# Wall and ceiling painting robot

**Who it is for**
- Painting contractors, who buy site equipment from our catalogue or hire it.
- Long plain walls tie up their painters. One person should fill the robot, start it and leave it to spray.
- 200 a year.

**What it paints**
- Indoor walls from the skirting board up to 2.8 m, and ceilings at 2.8 m.
- Undiluted emulsion, 2 L/min, sprayed at 15 MPa.
- 50 L of paint on board.
- Takes the painters' own reversible tips in 7/8-14 guards.
- Tool face to ISO 9409-1-50-4-M6, with 3 kg to spare beside the gun.

**Getting about**
- Passes a doorway 900 mm wide and 2.0 m high.
- Drives along a 1.0 m corridor and leaves through a door in its side.
- At most 650 kg empty.
- At least 0.4 m/s on the level.
- Climbs a 1 in 12 ramp with a full tank and crosses 10 mm door sills.
- Stands firm where one wheel's floor is 20 mm out of level.
- Two people can push it aside on a level floor when the battery is flat.

**Power**
- 8 hours on one charge, at a mean 850 W from a 48 V supply.

**Safety**
- People walk past while it works. It senses them on every side before it reaches them.
- Emergency stops within reach.
- Crushing gaps to ISO 13854, or made safe in another way.

**Surroundings**
- Building sites: dust, wet paint mist, and spills when the tank is filled or the paint line opened.

**Open**
- Layout, materials, processes and suppliers.

# The design

**What the wall and the doorway ask**

The robot must stand under 2.0 m in a doorway, yet hold a gun square to a wall near 2.8 m. Full, it weighs about 670 kg: 590 kg plus 80 kg of paint. That puts 670 × 9.81 / 4 = 1.64 kN on each wheel. The gun stands about 300 mm off the wall.

**Getting the gun up**

A long arm on a fixed shoulder 1.05 m up would need 1.65 m of reach. The spare 3 kg alone would then load the shoulder with 3 × 9.81 × 1.65 = 49 N m. A short arm on a lift, with the same 3 kg 0.95 m out, takes 28 N m. A two-stage mast would stow lower, but it needs a second set of rails and adds their play. One stage with 780 mm of travel fits under a 1.75 m head, so I take that.

With the platform at 1680 mm and the arm upright, the wrist axis is at 1680 + 105 + 418 + 398 = 2601 mm. The last joint can stand 95 mm higher. With the gun tilted up by 15°, the jet climbs another 167 mm over the gun's 335 mm and the 300 mm to the wall, so it lands at 2.86 m. Under a 2.8 m ceiling the gun itself would touch there. With the platform 220 mm lower and the gun tilted up by 30°, the jet still reaches 2.8 m and the gun stays clear.

**Sideways through a door**

Over its safety edges the body is 780 mm square, and its corners sweep a circle of 1.04 m. A base with two fixed driven wheels could not turn in the 1.0 m corridor. Four steered wheels let it leave sideways without turning.

- **Traction:** two wheels on a diagonal are driven. The ramp and 2% rolling drag need 6570 × (0.083 + 0.02) = 680 N, or 34 N m a wheel. Each drive gives 1.6 × 50 × 0.9 = 72 N m.
- **Steering:** turning a loaded 60 mm tyre on the spot takes about 0.8 × 1640 × 0.06 / 4 = 20 N m. The motor, its 30:1 head and the 5:1 gears give 0.64 × 30 × 5 × 0.75 = 72 N m. A crossed roller bearing carries each fork.
- **Cables:** slip rings carry the driven wheels' lines across the steering.

**Four wheels on an uneven floor**

Springs at each wheel would let the mast sway: 1 mm at one wheel moves a gun 2.7 m up by 2700 / 470 = 6 mm. Instead the tank-end axle stands on four steel posts, and the arm-end axle rocks by 2.8° on a 25 mm pin. That takes 470 × tan 2.8° = 23 mm at one wheel.

The price is a narrower stance. Halfway between the axles the support reaches only 117 mm to each side before the rubber buffers help. The arm, 25 kg with payload, moves the centre of mass 42 mm even if all of it stood 1 m out.

**The lift**

The carriage, arm and payload weigh about 40 kg, or 390 N. A 2.4 N m servo on a 10 mm lead gives 2.4 × 2π / 0.01 × 0.88 = 1.3 kN, and 500 mm/s at 3000 rpm. A belt would be lighter, but a broken belt drops the arm. The screw's keyed coupling has interlocking jaws, so the brake still holds if its spider fails.

Two size 20 rails guide four blocks, with 179 mm between upper and lower pairs. With 25 kg at 0.7 m each block carries 25 × 9.81 × 0.7 / 0.179 / 2 = 480 N, against 17.8 kN. The rail and bearing seats are ground in one set-up after the mast is welded.

**Six joints in paint mist**

Strain wave gears of sizes 25, 25, 20, 14, 14 and 14 have hollow shafts, so power and data run inside the arm. Held level with the extra 3 kg, J2, J3 and J4 carry an estimated 106, 47 and 8.6 N m. Their rated torques are 87, 52 and 10.

J2 is over its rating but under the gear's mean limit of 140 N m, and its motor gives 1.4 × 120 × 0.7 = 118. A larger gear would need a fatter barrel, since this one's 115 mm flange already sits in a 122 mm housing. J1 turns about a vertical axis and carries no weight in torque. J5 and J6 use J4's unit with shorter levers.

Greased felt rings seal the joints, and cloth sleeves keep paint off the castings.

**Paint at 15 MPa**

The 304 stainless tank is about 338 × 247 × 684 mm inside, or 57 L to the lip. Paint falls through a ball valve and a 28 mm suction hose to a bought piston pump rated 2.5 L/min at 18 MPa. One of 15 MPa would leave the gun 13.5 at best, since nearly 6 m of 4.8 mm hose may take 1.5 MPa or more. The relief valve opens at 21 MPa, under the hose's 23. The priming valve opens by spring, so a power loss dumps the pressure.

At 15 MPa, emulsion of 1.35 kg/L leaves the tip at up to 149 m/s. With a flow coefficient of about 0.8, a 0.48 mm tip would pass 1.3 L/min. The 0.64 mm tip fitted passes 2.3.

The hose is too stiff for the hollow joints. It climbs in an energy chain and runs outside the arm through two clamp rings, whose 24 mm eyes pass its 22 mm end nuts. A kerb holds spills in the pump's cabinet, and trays cap the idlers' steering bearings.

**Power and wiring**

A 51.2 V, 150 Ah pack holds 7.68 kWh and lies low across the base. The greatest draw is 28 A for the pump, 15 for the lift, 7 for the arm and 4 for the rest. That makes 54 A behind an 80 A fuse. Eight servo drives share one panel behind the arm-end cover.

**People nearby**

Two safety lidars watch the surroundings. From 0.5 m/s, 0.15 s of reaction takes 75 mm and braking at 3 m/s² another 42 mm, inside the 250 mm travel field. In doorways the robot creeps at 0.05 m/s, and pressure-sensitive edges stop it.

The side plates under the platform come down to 33 mm over the deck's mat, and the hose clips lower still, which can trap a hand. Below 1170 mm the lift therefore creeps at 15 mm/s, and the mat stops it.

**Making it, 200 a year**

- **Base and covers:** laser-cut plate and 2 mm bent sheet need no tools of their own. Most threads in thin sheet sit in rivet bushes.
- **Axle beams:** 20 mm S355 plate, with bearing and gear seats cut in one set-up so the gears keep their centres.
- **Joint housings:** 1,200 a year in three sizes, sand-cast in A356. A core forms the chamber that opens into the side branch, and the bores are machined from three sides.
- **Flanges, hubs, caps and rims:** turned.

**Building and opening it**

1. Weld the base, bolt on the tank-end axle and pin the other.
2. Fit the cabinets, tank and pump.
3. Lower the finished lift in from the arm end.
4. Slide in the battery and fit the drive panel.
5. Build the arm from its foot outward, then add the head, hoses and covers.

Side doors open on the pump and the controls. The battery leaves through a low lid in the robot's side, but at 68 kg it needs a trolley.

**Check against the brief**

- **Doorway:** the body is met at 780 mm wide and 1.75 m high with the lift down. The folded arm's pose is to be tested.
- **Corridor and side door:** met for the base. The folded arm's pose is to be tested here too.
- **Mass:** to be confirmed on the scales. The estimated 590 kg is 60 under the limit, but without the third lidar.
- **Wall and ceiling at 2.8 m:** met. The jet lands at 2.86 m, and spraying straight up from 300 mm needs the wrist axis at 2800 − 300 − 335 = 2165 mm, under the 2601 it reaches.
- **Bottom of the wall:** to be tested. With the platform at 1170 mm a level gun, its jet 15 mm under the last joint's axis, gets no lower than 1275 − 914 − 15 = 346 mm. Below that the lift creeps, and the arm must clear the deck's edge, on a path still to be worked out.
- **50 L:** met, with 56 L when filled to 15 mm under the lip.
- **2 L/min at 15 MPa:** to be tested with emulsion. The pump leaves the hose 18 − 15 = 3 MPa, twice the 1.5 I estimate, and the tip's 2.3 L/min is within the pump's 2.5. A paint that loses more than 3 MPa in the hose would still fall short at the gun.
- **Tips and tool face:** met. The gun's thread is 7/8-14, and the flange has four M6 on a 50 mm circle.
- **Spare 3 kg:** to be tested. On estimated torques the joints bear it, but J2 runs above its rated figure. Its gear's life and its motor's heating at 106 N m must be known before release.
- **8 hours:** met with a new pack at the 850 W mean, since 7680 / 850 = 9.0 h. With a tenth of the charge held back it is 8.1 h, so the margin is thin, and the mean itself is to be tested with the pump spraying emulsion and the third lidar running. Aged to 80%, the pack lasts only 7680 × 0.8 / 850 = 7.2 h, so 8 hours throughout its life would need a larger one.
- **Speed and ramp:** met with 50 L, at 0.5 m/s and twice the torque needed. Filled to 56 L, the paint would rise 169 / 12 = 14 mm at one side of the tank, within 1 mm of the lip, so 50 L is the limit on ramps.
- **20 mm out of level:** met for the wheels, which follow 23 mm. Standing firm there with the arm right out to one side is to be tested. If a tank-end wheel is the low one, the body leans 2.4°, so I must first calculate how high its centre of mass lies.
- **10 mm sill:** to be tested. At full speed I estimate 270 MPa in the axle beam, whose yield is 345. Its fatigue over many sills needs a sum too; if that fails, the robot must creep over them.
- **Pushing it when flat:** to be tested. Two screws in each driven hub lift its brake, and I expect about 200 N.
- **Sensing on every side:** missed. A 47° sector on the right is unseen, so the base only creeps that way and relies on its edges. A third safety lidar must cover that sector; a place clear of the pump and free inputs on the safety relay have to be found for it. This lidar isn't in the model that follows yet, and the robot can't be released until it is.
- **Emergency stops:** met, one on each cabinet, 1.17 m up. No point on the robot's sides is more than 0.6 m from one, seen from above.
- **Crushing gaps:** under the platform, made safe by creep speed and the mat, to be tested. The arm's own gaps rely on the lidars, so they stay open until the third one is in.
- **Mist, dust and spills:** to be tested.

design.py (build123d, millimetres) builds the pieces and their assembly, and ends with product, the parts list, where each made piece names the folder of its shop programs. Part 1 of 7:

FILE: design.py
"""Autonomous wall and ceiling paint spraying robot: four steered wheels, a lift, a six-axis arm and an airless gun."""

from collections import namedtuple
from math import atan2, cos, degrees, hypot, pi, radians, sin, sqrt, tan, acos

from build123d import *


SHEET = 2  # all covers; inside bend radius the same
CLEAR = {3: 3.4, 4: 4.5, 5: 5.5, 6: 6.6, 8: 9, 10: 11, 12: 13.5}  # ISO 273 medium
SINK = {3: 6.5, 4: 7.5, 5: 9.5, 6: 11, 8: 14.5, 10: 17.5}  # counterbores for ISO 4762
PITCH = {2: 0.4, 3: 0.5, 4: 0.7, 5: 0.8, 6: 1, 8: 1.25, 10: 1.5, 12: 1.75}
CAP_HEAD = {3: (5.5, 2.5), 4: (7, 3), 5: (8.5, 4), 6: (10, 5), 8: (13, 6), 10: (16, 8), 12: (18, 10)}  # across, key
DOWEL_HOLE, DOWEL_SLIP = 5.98, 6.02  # reamed for a 6 mm pin: pressed, and sliding
RIVET_BUSH = {4: (6, 8, 3.2), 5: (7, 9.5, 3.8)}  # the hole in the sheet, and its body's diameter and height
SMALL_KEY = {3: 2, 4: 2.5, 5: 3, 6: 4, 8: 5}

# Base
SKIRT_HALF, SKIRT_CORNER, SKIRT_LOW = 380, 38, 176
CORNER_T = 5
BASE_LOW, BASE_TOP = 380, 400
BASE_HALF, BASE_END = SKIRT_HALF - SHEET, SKIRT_HALF - SKIRT_CORNER + SHEET
ARCH_LOW, ARCH_HIGH, ARCH_TOP = 198, 162, 303  # half widths and height of the skirt's cut-out
BUMPER_W, BUMPER_H = 10, 18
EDGE_SOCKET_X, EDGE_LOOM = -100, 360  # each safety edge's socket along its side, and their loom's distance from the middle
BOX_HALF, BOX_END, BOX_LOW, BOX_TOP, BOX_T = 130, 376, 56, 296, 3
RIB_T, RIB_LOW, RIB_END = 10, 276, 350
BATTERY_L, BATTERY_W, BATTERY_H, BATTERY_SOCKET = 660, 240, 215, (192, 40)
GRIP_HALF, GRIP_LOW, GUIDE_T = 55, 130, 6  # the battery's recessed grips, and the bars that guide it
POST, POST_WALL, POST_X, POST_YS = 40, 5, 285, (143, 295)
PANEL_T, PANEL_LOW, PANEL_TOP = 4, 440, 805
PANEL_Y = POST_YS[0] + POST / 2 + PANEL_T
KERB_Y, KERB_H = 70, 30  # keeps spills in the pump's cabinet

# Axles
TRACK, AXLE_Y = 235, 255  # half of each
WHEEL_D, WHEEL_W, RIM_D, RIM_BORE, TREADS = 200, 60, 172, 146, 16
HUB_Z = WHEEL_D / 2
CHEEK_Y, CHEEK_HALF, DRIVE_CHEEK_T, FORK_CHEEK_T = 47.5, 64, 25, 15
DRIVE_FACE = CHEEK_Y + DRIVE_CHEEK_T / 2
MODULE, BACKLASH, TURNTABLE_TEETH, MIDDLE_TEETH, PINION_TEETH = 2, 0.12, 90, 25, 18
GEAR_LOW, GEAR_TOP, KEY_W, KEY_TOP = 232, 252, 5, 9.3
GEAR_AXLE_D, GEAR_AXLE_HEAD, GEAR_AXLE_SEAT, GEAR_BUSH_D = 25, 3, 3, 30
TURNTABLE_BORE, CHEEK_WAY, CHEEK_WAY_Z, WHEEL_LOOM_D = 40, 18, 215, 9
SLIP_PLATE_T, SLIP_H, SLIP_SHAFT, SLIP_LOW = 4, 42, 16, 246  # the driven wheels' slip rings
TRAY_T, TRAY_D, TRAY_DEPTH = 12, 94, 9  # caps an idler's steering bearing
MIDDLE_X = TRACK - MODULE * (TURNTABLE_TEETH + MIDDLE_TEETH) / 2
PINION_X = MIDDLE_X - MODULE * (MIDDLE_TEETH + PINION_TEETH) / 2
SLEW_BORE, SLEW_D, SLEW_W, SLEW_PITCH, SLEW_LOW = 55, 120, 15, 85, 255  # crossed roller bearing
BEAM_LOW, BEAM_TOP, BEAM_HALF, BEAM_POST_Y = 267, 287, 42, 76
BRACKET_LOW, BRACKET_TOP = 214, 222
PIVOT_Z, PIVOT_D, PIVOT_HALF, HANGER_T, ROCK = 327, 25, 40, 20, 2.8
PIVOT_FLANGE, PIVOT_SHIM, PIVOT_PLAY = 3.5, 1.2, 0.3  # ISO 2795 bushes; the DIN 988 shims are picked to suit the hangers as welded
OUTLET_Y, PUMP_X, PUMP_Y = -335, 250, -240
CYLINDER_D, PUMP_HOLE = 52, 76  # a grommet seals the pump in the cabinet's floor

# Lift
LIFT_LOW, LIFT_HIGH, LIFT_Z = 940, 1720, 1390
LIFT_SLOW = 1170  # under this it only creeps; a stop from full speed here leaves ISO 13854's 120 mm under the gussets' roots
LIFT_RUN_OUT = 40  # the upper limit switch trips so far ahead of the buffer, and the lift only creeps beyond it
MAST_HALF, MAST_FRONT, MAST_BACK, MAST_LOW, MAST_TOP, UPRIGHT_W, UPRIGHT_WALL = 101, -90, -20, 420, 1735, 40, 4
MAST_GAP = MAST_HALF - UPRIGHT_W
SEAT_BAR, SEAT_GRIND = 10, 0.5  # the rails' seats are ground after welding
RAIL_X, RAIL_Y, RAIL_LOW, RAIL_L, RAIL_PITCH, RAIL_HOLES = 76, MAST_BACK + SEAT_BAR - SEAT_GRIND, 655, 1075, 60, 18  # size 20 rail
CARRIAGE_Y, CARRIAGE_T, CARRIAGE_HALF, CARRIAGE_H = RAIL_Y + 30, 15, 98, 295
SCREW_Y, SCREW_LOW, SCREW_L, SCREW_LEAD = -20, 658, 910, 10
FLOATING_SEAT, FLOATING_SHOULDER = 41.98, 36  # N7 for an NU1004, whose rollers let the screw grow
SEAT_Y, NUT_Z, NUT_HALF, NUT_H = SCREW_Y - 32, -240, 39, 40
THRUST_D, THRUST_LOW = 47, SCREW_LOW - 28  # two 7204
BLOCK_LOW, BLOCK_TOP, THRUST_NIP = THRUST_LOW + 3, SCREW_LOW + 7, 0.1  # the pair stands out of its block, centres the motor mount and is clamped by it
MOTOR_Z, MOUNT_TOP, MOUNT_BORE = 539, BLOCK_LOW - THRUST_NIP, 42
COUPLING_LOW, COUPLING_D, COUPLING_L, COUPLING_HUB = MOTOR_Z + 10, 40, 66, 25
MOTOR_END, SCREW_END = (19, 6, 12), (15, 5, 9.5)  # diameter, and width and top of the DIN 6885 key
PLATFORM_HALF, PLATFORM_FRONT, PLATFORM_END, PLATFORM_T = 85, 50, SKIRT_HALF - 2, 15
GUSSET_X, GUSSET_T, GUSSET_LOW, ARM_Y = 76, 12, -52, 300
HOSE_Y = 340  # where the hose crosses under the platform
DUST_Y, DUST_HALF, DUST_LOW, DUST_SPACER = 46, 67, 600, 4
BRUSH_Y, BRUSH_W, BRUSH_H = DUST_Y + 1.4, 7, 36  # its outer face; the bristles lap over the dust cover's edge
FINGER_GAP, MAT_T, MAT_END = 26, 5, 335  # from the gussets to the deck's steel; the switch mat closes it
LIMIT_W, LIMIT_L, LIMIT_Y = 18, 36, -35  # the switches face the nut bracket across 4 mm, and are sure of steel at 6.5

# Arm
SHOULDER_H, SHOULDER_OFFSET, UPPER_ARM, ELBOW_OFFSET, FOREARM, WRIST, FLANGE_REACH = 105, 138, 418, 114, 398, 98, 89
POSE = (-35, 20, 85, -36, -128, 75)
# One row a joint size. Barrel and branch radius, branch's axis behind the reducer's seat, branch length, spigot
Size = namedtuple("Size", "r branch centre reach spigot radial flange flange_t circle count m body depth face low bore output out_circle out_count out_m "
                          "input in_circle stator stack winding gap hub brake ratio tube journal bearing")
LARGE = Size(61, 58, 52, 71, 108, 10, 115, 9, 102, 12, 4, 90, 27.5, 21, -33.5, 29, 76, 57, 12, 4, 42, 35.5, 85, 13, 5.5, 63, 51, 12, 120, 27, 25, 32)
MEDIUM = Size(51, 48, 44, 62, 88, 8, 95, 8, 84, 12, 3, 74, 25.5, 19, -31.5, 21, 62, 46, 8, 4, 34, 27.5, 70, 10, 5, 51, 40, 10, 100, 19, 17, 23)
SMALL = Size(40, 37, 34, 51, 67, 6, 74, 7, 64, 8, 3, 54, 26, 19, -32.5, 14, 45, 34, 8, 3, 27, 20.5, 50, 8, 4, 35, 26, 7, 100, 13, 12, 18)
SIZES = (LARGE, LARGE, MEDIUM, SMALL, SMALL, SMALL)
SPIGOT_L, ARM_WALL, CAP_H = 10, 4, 8
SEAL_T, SEAL_GAP, COLLAR_T = 2, 1.5, 1.5  # a greased felt ring, squeezed by a quarter between the housing's rim and the output flange's collar
HUB_FLAT, RING_T, SPIDER_T = 1, 4, 4  # the flat that drives the brake, the encoder rings, and the cable tube's rear bearing
SPIGOT_PLAY, LINK_SPIGOT_L = 0.14, SPIGOT_L - 0.3  # a link seats on its shoulder
BRAKE_LUGS, LEAD_WAY, LEAD_SOCKET = (80, 180, 280), 136, 222  # clear of the branch
SOCKET_H, TIE_EYE = 2.4, 4  # of a joint driver
BUS_D, GUIDE_L = {LARGE: 4, MEDIUM: 2.2, SMALL: 2.2}, 6  # the bundle in each cable tube, and the bush at its mouth
TUBE_L = UPPER_ARM - LARGE.reach - MEDIUM.reach
WAIST_R, WAIST_AT, NECK_R, NECK_AT, BEND_R = 40, 165, 31, 225, 46
FOOT_D, FOOT_T, FOOT_CIRCLE = 150, 12, 132
CLAMP_W, CLOTH, EYE_OUT, EYE_D, BUNDLE_D = 12, 1, 26, 24, 16  # an eye passes the hose's swivel nut, 22 over its corners
GUN_Z, GUN_DROP = 130, 15

# Body
BODY_HALF, LEAN, CHAMFER = 372, 0.07, 25  # at the base plate; it leans in by 4 degrees
LIP_Z, CABINET_TOP, DECK_Z = 1097, 1136, 850
COLUMN_FRONT, RIDGE_Y, SEAM_Y = -107, -30, 85
TANK_HALF, TANK_BACK, TANK_FLOOR, LID_HINGE_Y = 171, -108, 409, -134
TANK_BELLY, TANK_SHOULDER = MAST_FRONT - 6, LIP_Z - 25  # under the column's cover the tank reaches back to the mast
WALL_X, WALL_T, GAP = 174, 4, 1.5
STAY_D, VENT_Z = 16, 740
SLOT_LOW, SLOT_TOP, HOOD_TOP, HOOD_X, HOOD_Y, LIDAR_XY = 432, 494, 656, -217, -119, -283
NICHE_XS, NICHE_BACK, NICHE_LOW, NICHE_TOP = (-262, -20), 298, 476, 582  # in the arm end's face
SCANNER_X, SCANNER_W, SCANNER_H, SCANNER_WINDOW, SCANNER_BOSS = -190, 80, 95, 40, 3
COLUMN_HALF, CHAIN_COVER_X, CHAIN_COVER_BACK, COLUMN_BACK = 103, -220, -45, 46
HEAD_LOW, HEAD_CHIN, HEAD_TOP, HEAD_FRONT = 1515, 1575, 1750, -158
HEAD_STAY_L = -CHAIN_COVER_X - SHEET - MAST_HALF
LUG_W, LUG_L, LUG_T, STRIP_T = 16, 20, 8, 4  # what the covers' screws go into
HOOD_CORNER, TETHER_T = 10, 1.5
HATCH_HALF, HATCH_LOW, HATCH_TOP, PULL_Z = 54, 1223, 1423, 1262
HINGE_H, HINGE_ZS, LATCH_Y, LATCH_Z = 4.5, {-1: (738, 1007), 1: (623, 1007)}, 28, 732
CHAIN_X, CHAIN_FRONT, CHAIN_R, ARCH_Z, CHAIN_FIXED_Z, CHAIN_MOVING_Z = -162, -128, 63, 1881, 1640, 65
BASE_HOOD, SHOULDER_HOOD, ELBOW_HOOD, WRIST_HOOD = (LARGE, 38), (LARGE, 4), (MEDIUM, 14), (SMALL, 12)  # joint, and how far its cloth hangs out
CHAIN_W, CHAIN_T, CHAIN_PITCH, CHAIN_SOCKET, CHAIN_SEAT, CHAIN_BRACKET_T = 60, 22, 33, 35, 28, 4
SLEEVE_W, SLEEVE_T, HOSE_D, FEED_D, FEED_X = 92, 44, 10, 7.5, 21

# Paint and electrics. Units: width, height, depth.
SUCTION_D, SUCTION_BORE, SUCTION_R, SUCTION_Z, INLET_Z = 38, 28, 78, 152, 335
OUTLET_LOW, PUMP_SEAT, STAND_TOP, STAND_T, STROKE = 370, 600, 635, 8, 20
PORT_SEAL = {12: (12.7, 19, 1.5), 24: (24.7, 32, 2)}  # bonded seals by thread: bore, diameter, thickness; their rubber lips are left undrawn
PORT_PITCH, NPSM_D = 1.5, 13.6  # ISO 9974 ports; 1/4 NPSM hose ends
DRIVE, STRIP, ARM_BOX, CONVERTER, FUSE_BLOCK = (46, 130, 90), (520, 44, 60), (200, 150, 100), (74, 60, 44), (48, 60, 44)
COMPUTER, RELAY, INERTIAL, CONTACTOR, FUSE = (160, 100, 56), (72, 90, 100), (40, 36, 24), (60, 56, 64), (60, 26, 36)
SOCKETS = {  # of each unit: the side it is on, how far along it, how far from the wall (on the front: above the middle), its width
    DRIVE: {"supply": ("top", 0, 40, 22), "safety": ("top", 0, 61, 22), "bus": ("top", 0, 81, 16), "motor": ("bottom", 0, 36, 40), "encoder": ("bottom", 0, 62, 12)},
    STRIP: {"main": ("top", -225, 42, 56), "cabinet": ("top", 235, 42, 36), **{k: ("bottom", 224 - 64 * k, 40, 22) for k in range(8)}},
    ARM_BOX: {"supply": ("top", -80, 70, 22), "bus": ("top", -40, 85, 16), "arm": ("top", 23, 66, 22), "safety": ("left", 55, 80, 16)},
    CONVERTER: {"in": ("left", 0, 28, 20), "out": ("front", 15, 0, 20)}, FUSE_BLOCK: {"in": ("front", 0, 0, 20), "out": ("bottom", 0, 28, 42)},
    COMPUTER: {"supply": ("bottom", -55, 36, 16), "bus": ("bottom", -25, 36, 16), "lidar": ("bottom", 10, 40, 18), "inertial": ("bottom", 45, 40, 18),
               "camera": ("left", -30, 36, 18), "aerial 1": ("left", 0, 36, 10), "aerial 2": ("left", 25, 36, 10)},
    RELAY: {"terminals": ("bottom", 0, 60, 68), "guards": ("bottom", 0, 90, 36), "drives": ("front", 0, 22, 48), "arm end": ("front", 0, -22, 44)},
    INERTIAL: {"data": ("right", 0, 14, 14)},
    CONTACTOR: {"main": ("front", 0, 0, 36), "coil": ("right", 0, 30, 20)}, FUSE: {"main": ("front", 0, 0, 36)}}
BOARD_W, BOARD_H, BOARD_T, STANDOFF = 150, 90, 1.6, 10

UP, DOWN, RIGHT, LEFT, BACK, FRONT = (0, 0, 1), (0, 0, -1), (1, 0, 0), (-1, 0, 0), (0, 1, 0), (0, -1, 0)
BOTH, CUT, HERE = (-1, 1), Mode.SUBTRACT, [Location()]


def at(point, out=UP, x=None):
    """A place whose z axis points out of the work."""
    return Location(Plane(point, x_dir=x, z_dir=out))


def within(frames, places):
    return [frame * place for frame in frames for place in places]


def behind(places, depth):
    """The far side of the work, so far under each place, looking out of it."""
    return within(places, [at((0, 0, -depth), DOWN)])


def circle_of(d, count, z=0, start=0, out=UP):
    return [Rot(0, 0, start + 360 * k / count) * at((d / 2, 0, z), out) for k in range(count)]


def spot(place, x=0, y=0, z=0):
    return (place * Pos(x, y, z)).position


def heading(place, x=0, y=0, z=1):
    return spot(place, x, y, z) - place.position


def block(x0, x1, y0, y1, z0, z1, r=0, mode=Mode.ADD):
    with BuildSketch(Plane.XY.offset(z0)) as outline:
        with Locations(((x0 + x1) / 2, (y0 + y1) / 2)):
            RectangleRounded(abs(x1 - x0), abs(y1 - y0), r) if r else Rectangle(abs(x1 - x0), abs(y1 - y0))
    extrude(outline.sketch, z1 - z0, mode=mode)


def rod(d, a, b, mode=Mode.ADD):
    a, b = Vector(a), Vector(b)
    with Locations(at((a + b) / 2, b - a)):
        Cylinder(d / 2, (b - a).length, mode=mode)


def disc(d, z0, z1, x=0, y=0, mode=Mode.ADD):
    rod(d, (x, y, z0), (x, y, z1), mode)


def hexagon(flats, z0, z1, mode=Mode.ADD):
    with BuildSketch(Plane.XY.offset(z0)) as outline:
        RegularPolygon(flats / 2, 6, major_radius=False)
    extrude(outline.sketch, z1 - z0, mode=mode)


def sketch_of(points, plane=Plane.XY):
    """A closed outline; a third number rounds that corner."""
    with BuildSketch(plane) as outline:
        with BuildLine():
            Polyline(*[p[:2] for p in points], close=True)
        make_face()
        for p in points:
            if len(p) > 2:
                fillet(outline.vertices().sort_by_distance((p[0], p[1], 0))[0], p[2])
    return outline.sketch


def plate(points, z0, z1, plane=Plane.XY, mode=Mode.ADD):
    extrude(sketch_of(points, plane.offset(z0)), z1 - z0, dir=plane.z_dir, mode=mode)


def turned(points, mode=Mode.ADD, place=Location()):
    """A revolved outline of (radius, height) points."""
    revolve(place * sketch_of(points, Plane.XZ), Axis(place.position, heading(place)), mode=mode)


def ring(bore, d, z0, z1, mode=Mode.ADD):
    turned([(bore / 2, z0), (d / 2, z0), (d / 2, z1), (bore / 2, z1)], mode)


def holes(places, d, depth, above=0):
    """From `above` over each place down to `depth` under it."""
    with Locations(*[p * Pos(0, 0, (above - depth) / 2) for p in places]):
        Cylinder(d / 2, depth + above, mode=CUT)


def sunk_holes(places, m, depth, above=20):
    holes(places, CLEAR[m], depth)
    holes(places, SINK[m], 0, above)


def bush_holes(places, m, depth):
    holes(places, RIVET_BUSH[m][0], depth)


def folded(faces, outside, t=SHEET, r=None):
    """Bent sheet. faces: its outer skin as flat polygons with sharp corners, each sharing an edge with an earlier one; outside: the way the first one looks."""
    r = r or t
    faces = [[Vector(p) for p in face] for face in faces]
    edges = lambda face: list(zip(face, face[1:] + face[:1]))
    turn = [sum((a.cross(b) for a, b in edges(face)), Vector()).normalized() for face in faces]
    normals, setback, bends = [turn[0] * (1 if turn[0].dot(Vector(outside)) > 0 else -1)], {}, []
    for c in range(1, len(faces)):
        p, i, j = next((p, i, j) for p in range(c) for i, (a, b) in enumerate(edges(faces[p])) for j, ends in enumerate(edges(faces[c]))
                       if all((q - a).cross((b - a).normalized()).length < 1e-4 for q in ends))
        (a, b), (d, e) = edges(faces[p])[i], edges(faces[c])[j]
        u, v = (b - a).cross(turn[p]).normalized(), turn[c].cross(e - d).normalized()
        angle, convex = u.get_angle(v), v.dot(normals[p]) < 0
        normals.append(normals[p].rotate(Axis((0, 0, 0), u.cross(v)), angle))
        setback[p, i] = setback[c, j] = (r + t * convex) * tan(radians(angle / 2))
        bends.append((p, i, c, j, u.cross(v).normalized(), angle, -(r + t) if convex else r))
    flats = []
    for k, face in enumerate(faces):
        lines = [(a + turn[k].cross(b - a).normalized() * setback.get((k, i), 0), (b - a).normalized()) for i, (a, b) in enumerate(edges(face))]
        flats.append([a + u * ((b - a).cross(v).dot(turn[k]) / u.cross(v).dot(turn[k])) for (a, u), (b, v) in zip(lines[-1:] + lines, lines)])
        extrude(Face(Wire.make_polygon(flats[k])), t, dir=-normals[k])
    for p, i, c, j, along, angle, centre in bends:
        a = flats[p][i]
        _, low, high, _ = sorted((q - a).dot(along) for q in (*edges(flats[p])[i], *edges(flats[c])[j]))
        section = Face(Wire.make_polygon([a + along * s - normals[p] * w for s, w in ((low, 0), (high, 0), (high, t), (low, t))]))
        revolve(section, Axis(a + normals[p] * centre, along), angle)


def round_corners(sheet, points, r):
    """Rounds a sheet's outline at these corners of its outer skin."""
    across = sheet.edges().filter_by(lambda edge: abs(edge.length - SHEET) < 0.01)
    fillet([across.sort_by_distance(point)[0] for point in points], r)


def flange(a, b, way, width, inset=0):
    a, b, way = Vector(a), Vector(b), Vector(way).normalized() * width
    step = (b - a).normalized() * inset
    return [a + step, b - step, b - step + way, a + step + way]


def gear_teeth(module, teeth, z0, z1, backlash):
    """Involute teeth of 20 degrees, one on the x axis."""
    pitch = module * teeth / 2
    base, root, tip = pitch * cos(radians(20)), pitch - 1.25 * module, pitch + module
    involute = lambda r: tan(acos(base / r)) - acos(base / r)
    half = lambda r: (pi * module / 2 - backlash) / (2 * pitch) + involute(pitch) - involute(max(r, base))
    polar = lambda r, a: (r * cos(a), r * sin(a))
    flank = (root, pitch - 0.2 * module, tip)
    with BuildSketch(Plane.XY.offset(z0)) as outline:
        with BuildLine():
            curves = []
            for k in range(teeth):
                a = 2 * pi * k / teeth
                curves += [Edge.make_three_point_arc(*[polar(r, a + s * half(r)) for r in flank]) for s in BOTH]
                curves.append(Edge.make_line(polar(tip, a - half(tip)), polar(tip, a + half(tip))))
                curves.append(Edge.make_line(polar(root, a + half(root)), polar(root, a + 2 * pi / teeth - half(root))))
            add(curves)
        make_face()
    extrude(outline.sketch, z1 - z0, dir=UP)


# ---------------------------------------------------------------- places of pieces and of their screws

SKIRT_PLACES = [Rot(0, 0, a) for a in (0, 180, 90, 270)]
SKIRT_END_HOLES = [at((s * 326, -SKIRT_HALF, z), FRONT) for s in BOTH for z in (204, 266)]
EDGE_SOCKET = at((EDGE_SOCKET_X, 9 - SKIRT_HALF, BASE_LOW + 4), DOWN, RIGHT)
LID_KNOBS = [at((SKIRT_HALF - 14, s * (BOX_HALF + SHEET), 200), (0, s, 0)) for s in BOTH]
CLAMP_HOLES = [at((BATTERY_L / 2 + 20, s * 70, BOX_LOW + 2 * BOX_T)) for s in BOTH]
POSTS = [Pos(s * POST_X, y, BASE_TOP) for y in POST_YS for s in BOTH]
PANEL_SCREWS = [at((s * POST_X, PANEL_Y, z), BACK) for s in BOTH for z in (PANEL_LOW + 20, PANEL_TOP - 30)]

AXLES = [Pos(0, -AXLE_Y, 0), Pos(0, AXLE_Y, 0) * Rot(0, 0, 180)]
DRIVEN, IDLERS = within(AXLES, [Pos(-TRACK, 0, 0)]), within(AXLES, [Pos(TRACK, 0, 0)])
CORNERS = [DRIVEN[0], IDLERS[0], DRIVEN[1], IDLERS[1]]
HALF_TURNS = [Location(), Rot(0, 0, 180)]
TRAINS = within(AXLES, HALF_TURNS[::-1])  # each gear train lies along its own +x
HUB = at((0, 0, HUB_Z), FRONT, RIGHT)  # z points to the wheel's outer side
CHEEK_SCREWS = [at((x, -CHEEK_Y, GEAR_TOP - 9)) for x in (-48, -18, 18, 48)]
SLEW_INNER_SCREWS = circle_of(65, 8, GEAR_LOW, 22.5, DOWN)
SLEW_OUTER_SCREWS = circle_of(105, 8, SLEW_LOW + 5.4, 22.5, DOWN)
DRIVE_SCREWS = circle_of(134, 6, DRIVE_FACE + 4, 30)
RELEASE_SCREWS = circle_of(20, 2, 111.5, 150)  # two turns in, they lift the brake's armature, and the robot can be pushed
RIM_SCREWS = circle_of(60, 6, -24, 0, DOWN)
AXLE_BOLTS = [at((0, 0, s * (CHEEK_Y + FORK_CHEEK_T / 2)), (0, 0, s)) for s in BOTH]
GEAR_AXLES = within(TRAINS, [at((MIDDLE_X, 0, GEAR_LOW), DOWN)])
STEER_MOTOR = Pos(PINION_X, 0, BRACKET_LOW)
STEER_MOTORS = [train * STEER_MOTOR * HALF_TURNS[1 - k % 2] for k, train in enumerate(TRAINS)]  # terminal boxes inboard
STEER_MOTOR_SCREWS = circle_of(70, 4, BRACKET_TOP - BRACKET_LOW, 45)
BRACKET_SCREWS = [at((a * 15, b * 15, BRACKET_LOW), DOWN) for a in BOTH for b in BOTH]
BRACKET_DOWELS = [at((s * 18, 0, BRACKET_LOW), DOWN) for s in BOTH]
SLIP_RING = Pos(0, 0, BEAM_TOP + SLIP_PLATE_T)
SLIP_PLATE_SCREWS, SLIP_RING_SCREWS = within([SLIP_RING], circle_of(128, 2)), circle_of(48, 3, 3)
TRAY_SCREWS = within(SLIP_PLATE_SCREWS, [Pos(0, 0, 2)])
CHEEK_BUSH = at((0, -CHEEK_Y, CHEEK_WAY_Z), FRONT)
BEAM_POSTS = [Pos(a * TRACK, b * BEAM_POST_Y, BEAM_TOP) for b in BOTH for a in BOTH]
POST_SCREWS = within(AXLES[:1], within(BEAM_POSTS, [Pos(0, 0, BASE_TOP - BEAM_TOP)]))
PIVOT_SCREWS = [at((a * 36, b * 26, BEAM_TOP + 70)) for a in BOTH for b in BOTH]
PIVOT = at((0, AXLE_Y, PIVOT_Z), BACK, RIGHT)
PIVOT_END = PIVOT_HALF + PIVOT_FLANGE + PIVOT_SHIM + PIVOT_PLAY + HANGER_T
PIVOT_BUSHES = [PIVOT * at((0, 0, s * PIVOT_HALF), (0, 0, s)) for s in BOTH]


LIFT = Pos(0, 0, LIFT_Z)
MAST_SCREWS = [at((s * 122, y, MAST_LOW)) for s in BOTH for y in (MAST_FRONT + 18, -20, 42)]
UPRIGHTS = [Pos(s * (MAST_HALF - UPRIGHT_W / 2), (MAST_FRONT + MAST_BACK) / 2, MAST_LOW) for s in BOTH]
RAILS = [at((s * RAIL_X, RAIL_Y, RAIL_LOW + RAIL_L / 2), BACK, UP) for s in BOTH]
RAIL_SCREWS = [at(((k - (RAIL_HOLES - 1) / 2) * RAIL_PITCH, 0, 9)) for k in range(RAIL_HOLES)]
RAIL_BLOCKS = [at((s * RAIL_X, RAIL_Y, z), BACK, UP) for s in BOTH for z in (-45, -224)]
BLOCK_SCREWS = [at((a * 18, b * 16, 41)) for a in BOTH for b in BOTH]
BEARING_SEATS = [Pos(0, 0, BLOCK_LOW + 21), Pos(0, 0, SCREW_LOW + SCREW_L + 6)]
SEAT_SCREWS = [at((s * 40, SCREW_Y + 22, 0), BACK) for s in BOTH]
SEAT_FACE = at((0, SEAT_Y, 0), BACK, RIGHT)
MOUNT_SCREWS = [at((a * 27, SCREW_Y + b * 22, BLOCK_TOP)) for a in BOTH for b in BOTH]
COUPLING = at((0, SCREW_Y, COUPLING_LOW), UP, BACK)  # its keys lie along x
COUPLING_SCREWS = [at((top + 8, 0, z), RIGHT) for (_, _, top), z in ((MOTOR_END, 12), (SCREW_END, COUPLING_L - 12))]
LIFT_MOTOR = at((0, SCREW_Y, MOTOR_Z), UP, BACK)
LIFT_MOTOR_SCREWS = circle_of(90, 4, -10, 45, DOWN)
NUT_SCREWS = [Pos(0, SCREW_Y, 0) * Rot(0, 0, a) * at((25.5, 0, NUT_Z - 12), DOWN) for a in (0, 45, 135, 180, 225, 315)]
NUT_BRACKET_SCREWS = [at((s * 28, CARRIAGE_Y + 6, NUT_Z + z), BACK) for s in BOTH for z in (10, 30)]
GUSSET_SCREWS = [at((0, CARRIAGE_Y + 6.5, z), FRONT) for z in (-30, -65, -100, -135)]
PLATFORM_SCREWS = [at((0, y, -7)) for y in (75, 145, 215, PLATFORM_END - 16)]
GUSSETS = [Pos(s * GUSSET_X, 0, 0) for s in BOTH]
HOSE_CLIP, FEED_CLIP = at((0, HOSE_Y - BUNDLE_D / 2 - 9, GUSSET_LOW), DOWN, BACK), at((-GUSSET_X - GUSSET_T / 2, 190, -44), LEFT, DOWN)
DUST_SCREWS = [at((s * 32, DUST_Y, DUST_LOW + 10), BACK) for s in BOTH]  # in the motor mount, under all that the buffer lets the carriage reach
DUST_TOP_SCREWS = [at((s * 45, 26, MAST_TOP + 10 + SHEET)) for s in BOTH]
LIFT_BUFFERS = [at((0, 28, MOUNT_TOP)), at((0, 28, MAST_TOP), DOWN)]
LIMITS = [at((-MAST_GAP, LIMIT_Y, NUT_Z + z), RIGHT, BACK) for z in (LIFT_LOW + 5, LIFT_HIGH + NUT_H - LIFT_RUN_OUT)]  # under the middle of the sensing face
LIMIT_SCREWS = [at((-21, s * 5.25, LIMIT_W)) for s in BOTH]


def socket_z(j):
    """Where the next link begins, above the reducer's seat."""
    return j.face + 4 - SPIGOT_L


def rim_z(j):
    return socket_z(j) - COLLAR_T - SEAL_GAP


def back_z(j):
    return -j.centre - j.branch - 9


def shelf_z(j):
    return j.low - 4 - j.stack - j.winding


def hub_end(j):
    return shelf_z(j) - j.brake - 3


def rotor_end(j):
    return j.low - 5 - j.stack


def spider_z(j):
    """The back of the plate that carries the cable tube's bearing."""
    return hub_end(j) - 8 - SPIDER_T


def driver_z(j):
    """The back of the driver's board."""
    return spider_z(j) - 0.4 - BOARD_T


def branch_of(j):
    """The mouth of a housing's branch, looking out of it."""
    return at((j.reach, 0, -j.centre), RIGHT, UP)


def radial_screws(j):
    """Round a socket whose mouth is at z = 0 and looks up."""
    return circle_of(2 * j.branch - 0.4, j.radial, -SPIGOT_L / 2, 180 / j.radial, RIGHT)


def mouth_on(j):
    """The mouth of the socket that sits on this joint's output."""
    return at((0, 0, socket_z(j)), DOWN, RIGHT)


def reducer_screws(j):
    return circle_of(j.circle, j.count, j.flange_t, 180 / j.count)


def output_screws(j):
    return circle_of(j.out_circle, j.out_count, j.face + 4)


def hub_screws(j):
    return circle_of(j.in_circle, 3, hub_end(j) if j is SMALL else j.low - 4, 60, DOWN)


def brake_screws(j):
    return [Rot(0, 0, a) * at((j.stator / 2 + 4.5, 0, driver_z(j)), DOWN) for a in BRAKE_LUGS]


def ring_screws(j):
    """The set screws of the motor's and the output's encoder ring; a short key reaches them from the open back."""
    return [at((r + 4, 0, hub_end(j) + z), RIGHT) for r, z in ((j.hub / 2 - HUB_FLAT, 1.9), (j.journal / 2 - 0.01, -5.5))]


def round_motor(j, angle):
    return Rot(0, 0, angle) * Pos(j.stator / 2 - 4, 0, 0)


def cap_screws(j):
    return circle_of(2 * j.r - 0.4, 3, back_z(j) + 5, 30, RIGHT)


FOOT = LIFT * Pos(0, ARM_Y, 0)
FOOT_SCREWS, FOOT_DOWELS = circle_of(FOOT_CIRCLE, 4, FOOT_T, 45), circle_of(FOOT_CIRCLE, 2, -10, 90)
FOOT_H = SHOULDER_H - LARGE.centre - socket_z(LARGE)
CENTRES = [FOOT * Pos(0, 0, SHOULDER_H) * Rot(0, 0, POSE[0]) * Rot(180, 0, 0)]  # of the housings: z toward the output, x along the branch
CENTRES.append(CENTRES[0] * Pos(SHOULDER_OFFSET, 0, 0) * Rot(0, -90, 0) * Rot(0, 0, 180 + POSE[1]))
CENTRES.append(CENTRES[1] * Pos(UPPER_ARM, 0, 0) * Rot(0, 0, 180))
FORE = CENTRES[2] * Rot(0, 0, 180 + POSE[2]) * Pos(0, 0, ELBOW_OFFSET)
CENTRES.append(FORE * Pos(FOREARM, 0, 0) * Rot(0, 180, 0))
CENTRES.append(CENTRES[3] * Rot(0, 0, POSE[3]) * Pos(0, 0, WRIST) * Rot(0, 90, 0))
CENTRES.append(CENTRES[4] * Rot(0, 0, POSE[4]) * Pos(0, 0, WRIST) * Rot(0, 90, 0))
SEATS = [centre * Pos(0, 0, j.centre) for centre, j in zip(CENTRES, SIZES)]
OUTPUTS = [seat * Rot(0, 0, a) for seat, a in zip(SEATS, (POSE[0], -POSE[1], 180 + POSE[2], *POSE[3:]))]
FOREARM_ENDS = (at((FOREARM - SMALL.reach, 0, 0), LEFT, UP), Pos(0, 0, MEDIUM.centre - ELBOW_OFFSET) * mouth_on(MEDIUM))
UPPER = SEATS[1] * branch_of(LARGE)
TOOL_H = FLANGE_REACH - SMALL.centre - socket_z(SMALL)
TOOL = OUTPUTS[5] * Pos(0, 0, FLANGE_REACH - SMALL.centre)
TOOL_SCREWS, TOOL_DOWEL = circle_of(50, 4, 10), Rot(0, 0, -45) * Pos(25, 0, -6)  # ISO 9409-1-50-4-M6
GUN = TOOL * Pos(0, -GUN_DROP, 0)
GUN_SCREWS = [at((s * 14, 18, GUN_Z + z), BACK) for s in BOTH for z in (10, 30)]
SENSOR_SCREWS = [at((s * 15, 58, GUN_Z + 66), BACK) for s in BOTH]
GUN_CLIP, GUN_INLET = at((-16, 10, 46), FRONT, (-1, 0, 0.4)), Pos(-31, 0, GUN_Z + 45) * Rot(-150, 0, 0)
HOSE_CLIPS = [*[LIFT * gusset * HOSE_CLIP for gusset in GUSSETS], TOOL * GUN_CLIP]
CLAMPS = [UPPER * Pos(0, 0, WAIST_AT) * Rot(0, 0, 90), FORE * at((NECK_AT, 0, 0), RIGHT, UP) * Rot(0, 0, -75)]
EYES = [clamp * Pos(0, r + EYE_OUT, 0) for clamp, r in zip(CLAMPS, (WAIST_R, NECK_R))]


def joints_of(j, places=HERE, frames=SEATS):
    return within([frame for frame, size in zip(frames, SIZES) if size is j], places)


def clamp_screws(r):
    return within(HALF_TURNS, [at((r + CLOTH + 11, 10, 0), BACK)])


def half(z):
    return BODY_HALF - LEAN * (z - BASE_TOP)


def top_z(y):
    return CABINET_TOP - (CABINET_TOP - LIP_Z) * (COLUMN_FRONT - y) / (COLUMN_FRONT + half(LIP_Z))


def front_point(x, z, inset=0):
    return x, inset - half(z), z


def side_point(s, y, z, inset=0):
    return s * (half(z) - inset), y, z


def corner_points(s, z, inset=0, end=-1):
    """Both edges of a chamfer: on the end face, then on the side."""
    h, c = half(z) - inset, half(z) - CHAMFER - inset * tan(radians(22.5))
    return (s * c, end * h, z), (s * h, end * c, z)


def on_front(x, z):
    return at(front_point(x, z), (0, -1, LEAN), RIGHT)


def on_side(s, y, z):
    return at(side_point(s, y, z), (s, 0, LEAN), (0, s, 0))


def on_top(x, y):
    return at((x, y, top_z(y)), (0, top_z(0) - top_z(1), 1), RIGHT)


def on_chin(x, up):
    slope = Vector(0, HEAD_FRONT - COLUMN_FRONT, HEAD_CHIN - HEAD_LOW).normalized()
    return at(Vector(x, COLUMN_FRONT, HEAD_LOW) + slope * up, Vector(RIGHT).cross(slope), RIGHT)


def door_hinge(s, z):
    """The places of the fixed leaf, on the chamfer, and of the door's leaf."""
    a, b = map(Vector, corner_points(s, z))
    edge = (Vector(corner_points(s, z + 1)[1]) - b).normalized()
    slant, side = (b - a).cross(edge).normalized() * s, Vector(s, 0, LEAN).normalized()
    pin = b + (slant + side) * (HINGE_H / (1 + slant.dot(side)))
    return at(pin, slant, slant.cross(edge) * s), at(pin, side, edge.cross(side) * s)


def flat_hinge(place):
    return place * Pos(0, 0, HINGE_H) * Rot(0, 0, 90), place * Pos(0, 0, HINGE_H) * Rot(0, 0, -90)


BEHIND = behind(HERE, SHEET)
HINGES = [*[door_hinge(s, z) for s in BOTH for z in HINGE_ZS[s]], *[flat_hinge(on_top(s * 130, LID_HINGE_Y)) for s in BOTH], flat_hinge(at((0, COLUMN_FRONT, HATCH_TOP), FRONT, RIGHT))]
FIXED_LEAVES, MOVING_LEAVES = [list(leaves) for leaves in zip(*HINGES)]
LEAF_SCREWS = [at((14, s * 11, 0.5)) for s in BOTH]
LATCHES = [on_side(s, LATCH_Y, LATCH_Z) for s in BOTH]
CAMS = [LATCHES[0] * Rot(0, 0, 180), LATCHES[1]]
LATCH_SCREWS = within([Pos(0, 30, 0), Pos(0, 105, 0)], BEHIND)
WALL_SCREWS = [at((s * (WALL_X - 15), y, BASE_TOP + WALL_T)) for s in BOTH for y in (-325, -225, -135, -30, 65)]
CABINET_STAYS = [at((s * MAST_HALF, -73, 795), (s, 0, 0)) for s in BOTH]
STAY_SCREWS = within(CABINET_STAYS, [Pos(0, 0, WALL_X + WALL_T - MAST_HALF)])
ROOF_SCREW = at((-280, -168, SLOT_TOP + SHEET))  # through a post beside the lidar into the base
VENT = Rot(0, 0, 180) * on_front(0, VENT_Z)
DECK_HOLES = [at((0, POST / 2, z), BACK) for z in (45, 135)]
FRAME_RAILS = [at((s * POST_X, POST_YS[1] + POST / 2, DECK_Z - SHEET - POST / 2), FRONT, RIGHT) for s in BOTH]
DECK_SCREWS = within(within(FRAME_RAILS, DECK_HOLES), [Pos(0, 0, SHEET)])
HOOD_SCREWS = [place for z in (SLOT_TOP + 16, HOOD_TOP - 14) for place in (on_front(HOOD_X - 13, z), on_side(-1, HOOD_Y - 15, z))]
SILL_SCREWS = [on_front(HOOD_X - 13, 414), on_side(-1, HOOD_Y - 15, 414)]
LIDAR = Pos(LIDAR_XY, LIDAR_XY, SLOT_TOP + SHEET)
LIDAR_SCREWS = [at((x, y, 5)) for x, y in ((-52, 52), (52, 52), (52, -52))]
SCANNER = at((SCANNER_X, NICHE_BACK + SHEET + SCANNER_W / 2, NICHE_TOP - SHEET - SCANNER_BOSS - 0.3), DOWN, LEFT)
SCANNER_SCREWS = [at((a * 30, -SCANNER_W / 2 - SHEET, z), FRONT) for a in BOTH for z in (14, 44)]
SCANNER_SOCKET, MAT_SOCKET = at((0, -16, -SCANNER_BOSS), DOWN, RIGHT), at((-110, 290, DECK_Z - 6), DOWN, RIGHT)
BACK_OFF = at((0, COLUMN_FRONT + 19, HATCH_TOP - 50), FRONT, RIGHT)  # behind the hatch
SPEAKER, ISOLATOR, RATING = on_front(-258, 722), on_front(256, 1035), on_front(260, 536)
SPEAKER_SCREWS = [at((a * 33, b * 33, 4)) for a in BOTH for b in BOTH]
ISOLATOR_SCREWS = circle_of(58, 3, 4, 30)
RIVETS = [at((a * 43, b * 33, 1)) for a in BOTH for b in BOTH]
STOPS = [at((s * 255, -62, CABINET_TOP)) for s in BOTH]
COLUMN_FITTINGS = [at((CHAIN_COVER_X, -76, z), LEFT) for z in (1412, 1352, 1292, 1232)]
AERIALS = [at((CHAIN_COVER_X, -95, z), LEFT) for z in (1688, 1588)]
TWIN_LAMP = at((COLUMN_HALF, -114, 1638), RIGHT, BACK)
TWIN_LAMP_SCREWS = within([Pos(-20, 70, 0), Pos(-20, -50, 0)], BEHIND)
WORK_LAMPS, CAMERA = [on_chin(s * 55, 39) for s in BOTH], on_chin(0, 14)
SEAM_X = -COLUMN_HALF - 1
COLUMN_SCREWS = [at((SEAM_X + s * 10, COLUMN_FRONT, z), FRONT) for s in BOTH for z in (1158, 1488)]
COLUMN_SIDE_SCREWS = [at((COLUMN_HALF, y, z), RIGHT) for y, z in ((-77, 1158), (-77, 1492), (-77, 1532), (-52, 1690))]
HEAD_SCREWS = [at((SEAM_X + s * 7, HEAD_FRONT, z), FRONT) for s in BOTH for z in (1612, 1740)]
HEAD_STAY_SCREW = at((CHAIN_COVER_X, -60, 1672), LEFT)  # behind the upper aerial
LUG_SCREWS = [*[at((CHAIN_COVER_X, CHAIN_COVER_BACK - SHEET - LUG_W / 2, z), LEFT, UP) for z in (1158, 1488, 1544)], Pos(SEAM_X + 9, HEAD_FRONT + SHEET + STRIP_T + LUG_W / 2, HEAD_TOP)]
PULL = at((0, COLUMN_FRONT, PULL_Z), FRONT, RIGHT)
CATCH = at((0, COLUMN_FRONT, HATCH_LOW + 10), FRONT, RIGHT)
CATCH_SCREWS = [at((s * 10, 0, 0)) for s in BOTH]
GRIP = on_front(0, LIP_Z - 11) * Pos(0, 0, 4)
GRIP_SCREWS = [at((s * 30, 0, 4)) for s in BOTH]
CHAIN_ENDS = [Pos(CHAIN_X, CHAIN_FRONT, CHAIN_FIXED_Z), LIFT * Pos(CHAIN_X, CHAIN_FRONT + 2 * CHAIN_R, CHAIN_MOVING_Z) * Rot(0, 0, 180)]
CHAIN_END_HOLES = [at((s * 32, -CHAIN_SEAT, -48), FRONT) for s in BOTH]
CHAIN_EYES = within(CHAIN_ENDS, [at((0, 0, CLAMP_W / 2 - 60), DOWN)])
CHAIN_END_SCREWS = [end * hole * Pos(0, 0, t) for end, t in zip(CHAIN_ENDS, (SHEET, CHAIN_BRACKET_T)) for hole in CHAIN_END_HOLES]
CHAIN_BRACKET_SCREWS = [at((-GUSSET_X - GUSSET_T / 2 - CHAIN_BRACKET_T, y, -35), LEFT) for y in (108, 128)]
CHAIN_ARCH, ARCH_LEG = Pos(CHAIN_X, CHAIN_FRONT + CHAIN_R, ARCH_Z), ARCH_Z - CHAIN_FIXED_Z
ARCH_SECTIONS = [*[Pos(0, -CHAIN_R, ARCH_LEG * (k / 16 - 1)) for k in range(16)], *[Rot(-15 * k, 0, 0) * Pos(0, -CHAIN_R, 0) for k in range(12)],
                 *[Rot(180, 0, 0) * Pos(0, -CHAIN_R, ARCH_LEG * k / 16) for k in range(17)]]
LEG_SECTIONS = [Pos(0, 0, (CHAIN_FIXED_Z - LIFT_Z - CHAIN_MOVING_Z) * k / 12) for k in range(13)]


def on_wall(s, y, z):
    return at((s * (WALL_X + WALL_T), y, z), (s, 0, 0), (0, s, 0))


def unit_screws(size):
    w, h, _ = size
    return [at((x, s * (h / 2 + 8), 2)) for s in BOTH for x in ((0,) if w < 100 else (12 - w / 2, w / 2 - 12))]


def socket_of(size, name):
    """The mouth of a unit's socket; x runs along its pins."""
    (w, h, d), (side, u, z, _) = size, SOCKETS[size][name]
    point, out, row = {"top": ((u, h / 2, z), BACK, RIGHT), "bottom": ((u, -h / 2, z), FRONT, RIGHT), "left": ((-w / 2, u, z), LEFT, BACK),
                       "right": ((w / 2, u, z), RIGHT, BACK), "front": ((u, z, d), UP, RIGHT)}[side]
    return at(point, out, row) * Pos(0, 0, 3)


def on_riser(x, z):
    return "Chain cover back-1", at((x, CHAIN_COVER_BACK - SHEET, z), FRONT, UP)


RISERS = {"data": -206, "loom": -180, "gun": -155, "feed": -130}

TIE_MOUNTS = {  # what each is stuck on, and where; x runs along the bundle
    **{f"{name} {k}": on_riser(x, z) for name, x in RISERS.items() for k, z in ((1, 1130), (2, 1382 if name != "loom" else 1470))},
    **{f"{name} {k}": ("Base plate-1", at((x, y, BASE_LOW), DOWN, FRONT)) for name, x in (("front left", -140), ("front right", 140), ("wheel", -200)) for k, y in ((1, 50), (2, -50))},
    **{f"front {side} 3": ("Axle beam-1", at((s * 82, BEAM_HALF - AXLE_Y, (BEAM_LOW + BEAM_TOP) / 2), BACK, DOWN)) for s, side in zip(BOTH, ("left", "right"))},
    **{f"left wall {k}": ("Cabinet wall left-1", on_wall(-1, y, 712)) for k, y in ((1, -170), (2, 66))},
    **{f"panel {k}": ("Drive panel-1", at((x, PANEL_Y - PANEL_T, 560), FRONT, RIGHT)) for k, x in ((1, -110), (2, 90))},
    **{f"mast {k}": ("Mast upright-1", at((-MAST_GAP, -76, z), RIGHT, UP)) for k, z in ((1, 800), (2, 1060), (3, 1320), (4, 1415))},
    **{f"right wall {k}": ("Cabinet wall right-1", on_wall(1, y, z) * Rot(0, 0, a)) for k, (y, z, a) in enumerate(((62, 720, 90), (-60, 815, 0), (-315, 680, 90), (-55, 985, -30)), 1)},
    "battery lead": ("Base plate-1", at((BATTERY_SOCKET[0], 175, BASE_LOW), DOWN, BACK)),
    "power post": ("Frame post-4", at((POST_X - POST / 2, POST_YS[1], 690), LEFT, UP)),
    "guard post": ("Frame post-1", at((-POST_X, POST_YS[0] - POST / 2, 570), FRONT, DOWN)),
    "guard panel": ("Drive panel-1", at((-128, PANEL_Y - PANEL_T, 460), FRONT, DOWN)),
    **{f"edge {k}": ("Base plate-1", at((x, y, BASE_LOW), DOWN, way)) for k, (x, y, way) in enumerate((
        (-128, 300, BACK), (0, EDGE_LOOM, RIGHT), (280, EDGE_LOOM, RIGHT), (EDGE_LOOM, 165, FRONT),
        (-280, EDGE_LOOM, LEFT), (-EDGE_LOOM, 210, FRONT), (-EDGE_LOOM, -165, FRONT), (-200, -EDGE_LOOM, RIGHT)), 1)},
    **{f"{name} post": ("Frame post-1", at((-POST_X - POST / 2, POST_YS[0], z), LEFT, BACK)) for name, z in (("torque", 665), ("cover", 775))},
    "cover side": ("Arm end cover-1", behind([on_side(-1, 240, 775)], SHEET)[0]),
    "cover end": ("Arm end cover-1", behind([Rot(0, 0, 180) * on_front(250, 720)], SHEET)[0])}
TANK_FEET = [Pos(s * 100, y, BASE_TOP) for s in BOTH for y in (-345, -158)]
TANK_SCREWS = within(TANK_FEET, [at((0, 0, BASE_LOW - BASE_TOP - 2), DOWN)])
TANK_PORTS = [at((TANK_HALF, y, z), RIGHT, BACK) for y, z in ((-140, 1060), (-315, 445))]
OUTLET, PUMP = Pos(0, OUTLET_Y, 0), Pos(PUMP_X, PUMP_Y, 0)
RISER_Y = OUTLET_Y + 2 * SUCTION_R
INLET = PUMP * Rot(0, 0, degrees(atan2(RISER_Y - PUMP_Y, -PUMP_X)))
STAND_SCREWS = [PUMP * at((x, y, BASE_TOP + STAND_T)) for x in (-20, 40) for y in (88, 218)]
PUMP_SCREWS = [at((x, y, STAND_TOP + 8)) for x in (-25, 68) for y in (115, 185)]
CYLINDER_SCREWS = [at((s * 40, 0, PUMP_SEAT - 12), DOWN) for s in BOTH]
PUMP_OUTLET = Rot(0, 0, 38) * at((0, -32, 540), FRONT)
MANIFOLD = on_wall(1, -215, 880)
MANIFOLD_SCREWS = [at((a * 58, b * 18, 6)) for a in BOTH for b in BOTH]
MANIFOLD_PORTS = [at((-30, -39, 40), FRONT), at((62, -5, 40), RIGHT), at((-22, 20, 72), BACK)]  # from the pump, to the gun, back to the tank
FAN = Pos(-260, 20, BASE_TOP)
FAN_SCREWS = [at((a * 35.75, b * 35.75, 25)) for a in BOTH for b in BOTH]
INLET_FILTER = FAN * at((0, 0, BASE_LOW - BASE_TOP), DOWN, RIGHT)
FILTER_SCREWS = within(FAN_SCREWS, [Pos(0, 0, -22)])
DRIVES = [at((64 * k - 224, PANEL_Y, 590), BACK, LEFT) for k in range(8)]
STRIP_AT = at((0, PANEL_Y, 760), BACK, LEFT)
ARM_BOX_AT, CONVERTER_AT, FUSE_BLOCK_AT, COMPUTER_AT = on_wall(-1, -50, 610), on_wall(-1, 33, 790), on_wall(-1, -36, 790), on_wall(-1, -205, 1020)
RELAY_AT, INERTIAL_AT = on_wall(-1, -119, 780), on_wall(-1, -210, 610)
FUSE_AT, *CONTACTORS = [at((x, 320, BASE_TOP), UP, FRONT) for x in (200, 100, 0)]  # in the dry arm end, behind the drive panel
BOARD = on_wall(-1, -235, 820) * Pos(0, 0, STANDOFF)
BOARD_SCREWS = [at((x * (BOARD_W / 2 - 5), s * (BOARD_H / 2 - 5), BOARD_T)) for x in (-1, 0, 1) for s in BOTH]
PANEL_UNIT_SCREWS = within(DRIVES, unit_screws(DRIVE)) + within([STRIP_AT], unit_screws(STRIP))
WALL_UNIT_SCREWS = [p for place, size in ((ARM_BOX_AT, ARM_BOX), (CONVERTER_AT, CONVERTER), (COMPUTER_AT, COMPUTER), (RELAY_AT, RELAY), (INERTIAL_AT, INERTIAL),
                                          (FUSE_BLOCK_AT, FUSE_BLOCK)) for p in within([place], unit_screws(size))]
BASE_UNIT_SCREWS = within(CONTACTORS, unit_screws(CONTACTOR)) + within([FUSE_AT], unit_screws(FUSE))
BUSHED = {  # the rivet bushes of each sheet that is too thin to tap, by thread
    4: {"Cabinet left-1": behind(within(FIXED_LEAVES[:2], LEAF_SCREWS), 5 + SHEET) + behind(within([SPEAKER], SPEAKER_SCREWS), 4 + SHEET),
        "Cabinet right-1": behind(within(FIXED_LEAVES[2:4], LEAF_SCREWS), 5 + SHEET) + behind(within([ISOLATOR], ISOLATOR_SCREWS), 4 + SHEET),
        **{host: behind(within(leaves, LEAF_SCREWS), 5 + SHEET)
           for host, leaves in (("Door left-1", MOVING_LEAVES[:2]), ("Door right-1", MOVING_LEAVES[2:4]), ("Tank back-1", FIXED_LEAVES[4:6]), ("Tank lid-1", MOVING_LEAVES[4:6]),
                                ("Column cover-1", FIXED_LEAVES[6:]), ("Hatch-1", MOVING_LEAVES[6:]))},
        "Hood frame-1": behind(HOOD_SCREWS, 2 * SHEET + 0.02), "Recess floor-1": behind(SILL_SCREWS, 2 * SHEET + 0.02), "Recess roof-1": behind(within([LIDAR], LIDAR_SCREWS), 5 + SHEET)},
    5: {f"Battery box-{k}": [p for p in within(HALF_TURNS, behind(LID_KNOBS, SHEET + BOX_T) + behind(CLAMP_HOLES, 2 * BOX_T)) if s * p.position.Y < 0] for k, s in enumerate(BOTH, 1)}}


# ---------------------------------------------------------------- standard parts

def make_cap_screw(m, length):
    head, key = CAP_HEAD[m]
    with BuildPart() as screw:
        turned([(0, -length), (0.38 * m, -length), (m / 2, 0.12 * m - length), (m / 2, 0), (head / 2, 0), (head / 2, 0.9 * m), (0.45 * head, m), (0, m)])
        hexagon(key, 0.45 * m, m, CUT)
    return screw.part


def make_button_screw(m, length):
    with BuildPart() as screw:
        turned([(0, -length), (0.38 * m, -length), (m / 2, 0.12 * m - length), (m / 2, 0), (0.95 * m, 0), (0.95 * m, 0.08 * m), (0.72 * m, 0.38 * m), (0.38 * m, 0.55 * m), (0, 0.55 * m)])
        hexagon(SMALL_KEY[m], 0.22 * m, m, CUT)
    return screw.part


def make_countersunk_screw(m, length):
    with BuildPart() as screw:
        turned([(0, -length), (0.4 * m, -length), (m / 2, 0.1 * m - length), (m / 2, -0.62 * m), (1.12 * m, 0), (0, 0)])
        hexagon(SMALL_KEY[m], -0.44 * m, 0, CUT)
    return screw.part


def make_hexagon_bolt(m, length):
    with BuildPart() as bolt:
        disc(m, -length, 0)
        hexagon(CAP_HEAD[m][0], 0, 0.63 * m)
    return bolt.part


def make_set_screw(m, length):
    with BuildPart() as screw:
        disc(m, -length, 0)
        hexagon(m / 2, -0.4 * m, 0, CUT)
    return screw.part


def make_ring(bore, d, length):
    """Washers, sleeves, round nuts and the rings of bearings."""
    with BuildPart() as part:
        ring(bore, d, 0, length)
    return part.part


def make_rivet_bush(m, sheet):
    hole, d, height = RIVET_BUSH[m]
    with BuildPart() as bush:
        turned([(m / 2, -sheet), (hole / 2 + 0.02, -sheet), (hole / 2 + 0.02, 0), (d / 2, 0), (d / 2, height), (m / 2, height)])
    return bush.part


def make_dowel(d, length):
    with BuildPart() as pin:
        disc(d, 0, length)
        chamfer(pin.edges().filter_by(GeomType.CIRCLE), 0.4)
    return pin.part


def make_buffer(d, height, m, stud):
    with BuildPart() as buffer:
        turned([(0, -stud), (m / 2, -stud), (m / 2, 0), (d / 2, 0), (d / 2, height, d / 8), (0, height)])
    return buffer.part


def make_stay(length):
    with BuildPart() as stay:
        disc(STAY_D, 0, length)
        disc(6, length - 15, length, mode=CUT)
    return stay.part


def make_box_tube(w, h, wall, length):
    with BuildPart() as tube:
        block(-w / 2, w / 2, -h / 2, h / 2, 0, length, wall + 1)
        block(wall - w / 2, w / 2 - wall, wall - h / 2, h / 2 - wall, 0, length, 1, CUT)
    return tube.part


# ---------------------------------------------------------------- base

def motor_window(z0, z1):
    """The lift's motor comes out downward through this"""
    block(-44, 44, SCREW_Y - 44, SCREW_Y + 62, z0, z1, 8, CUT)
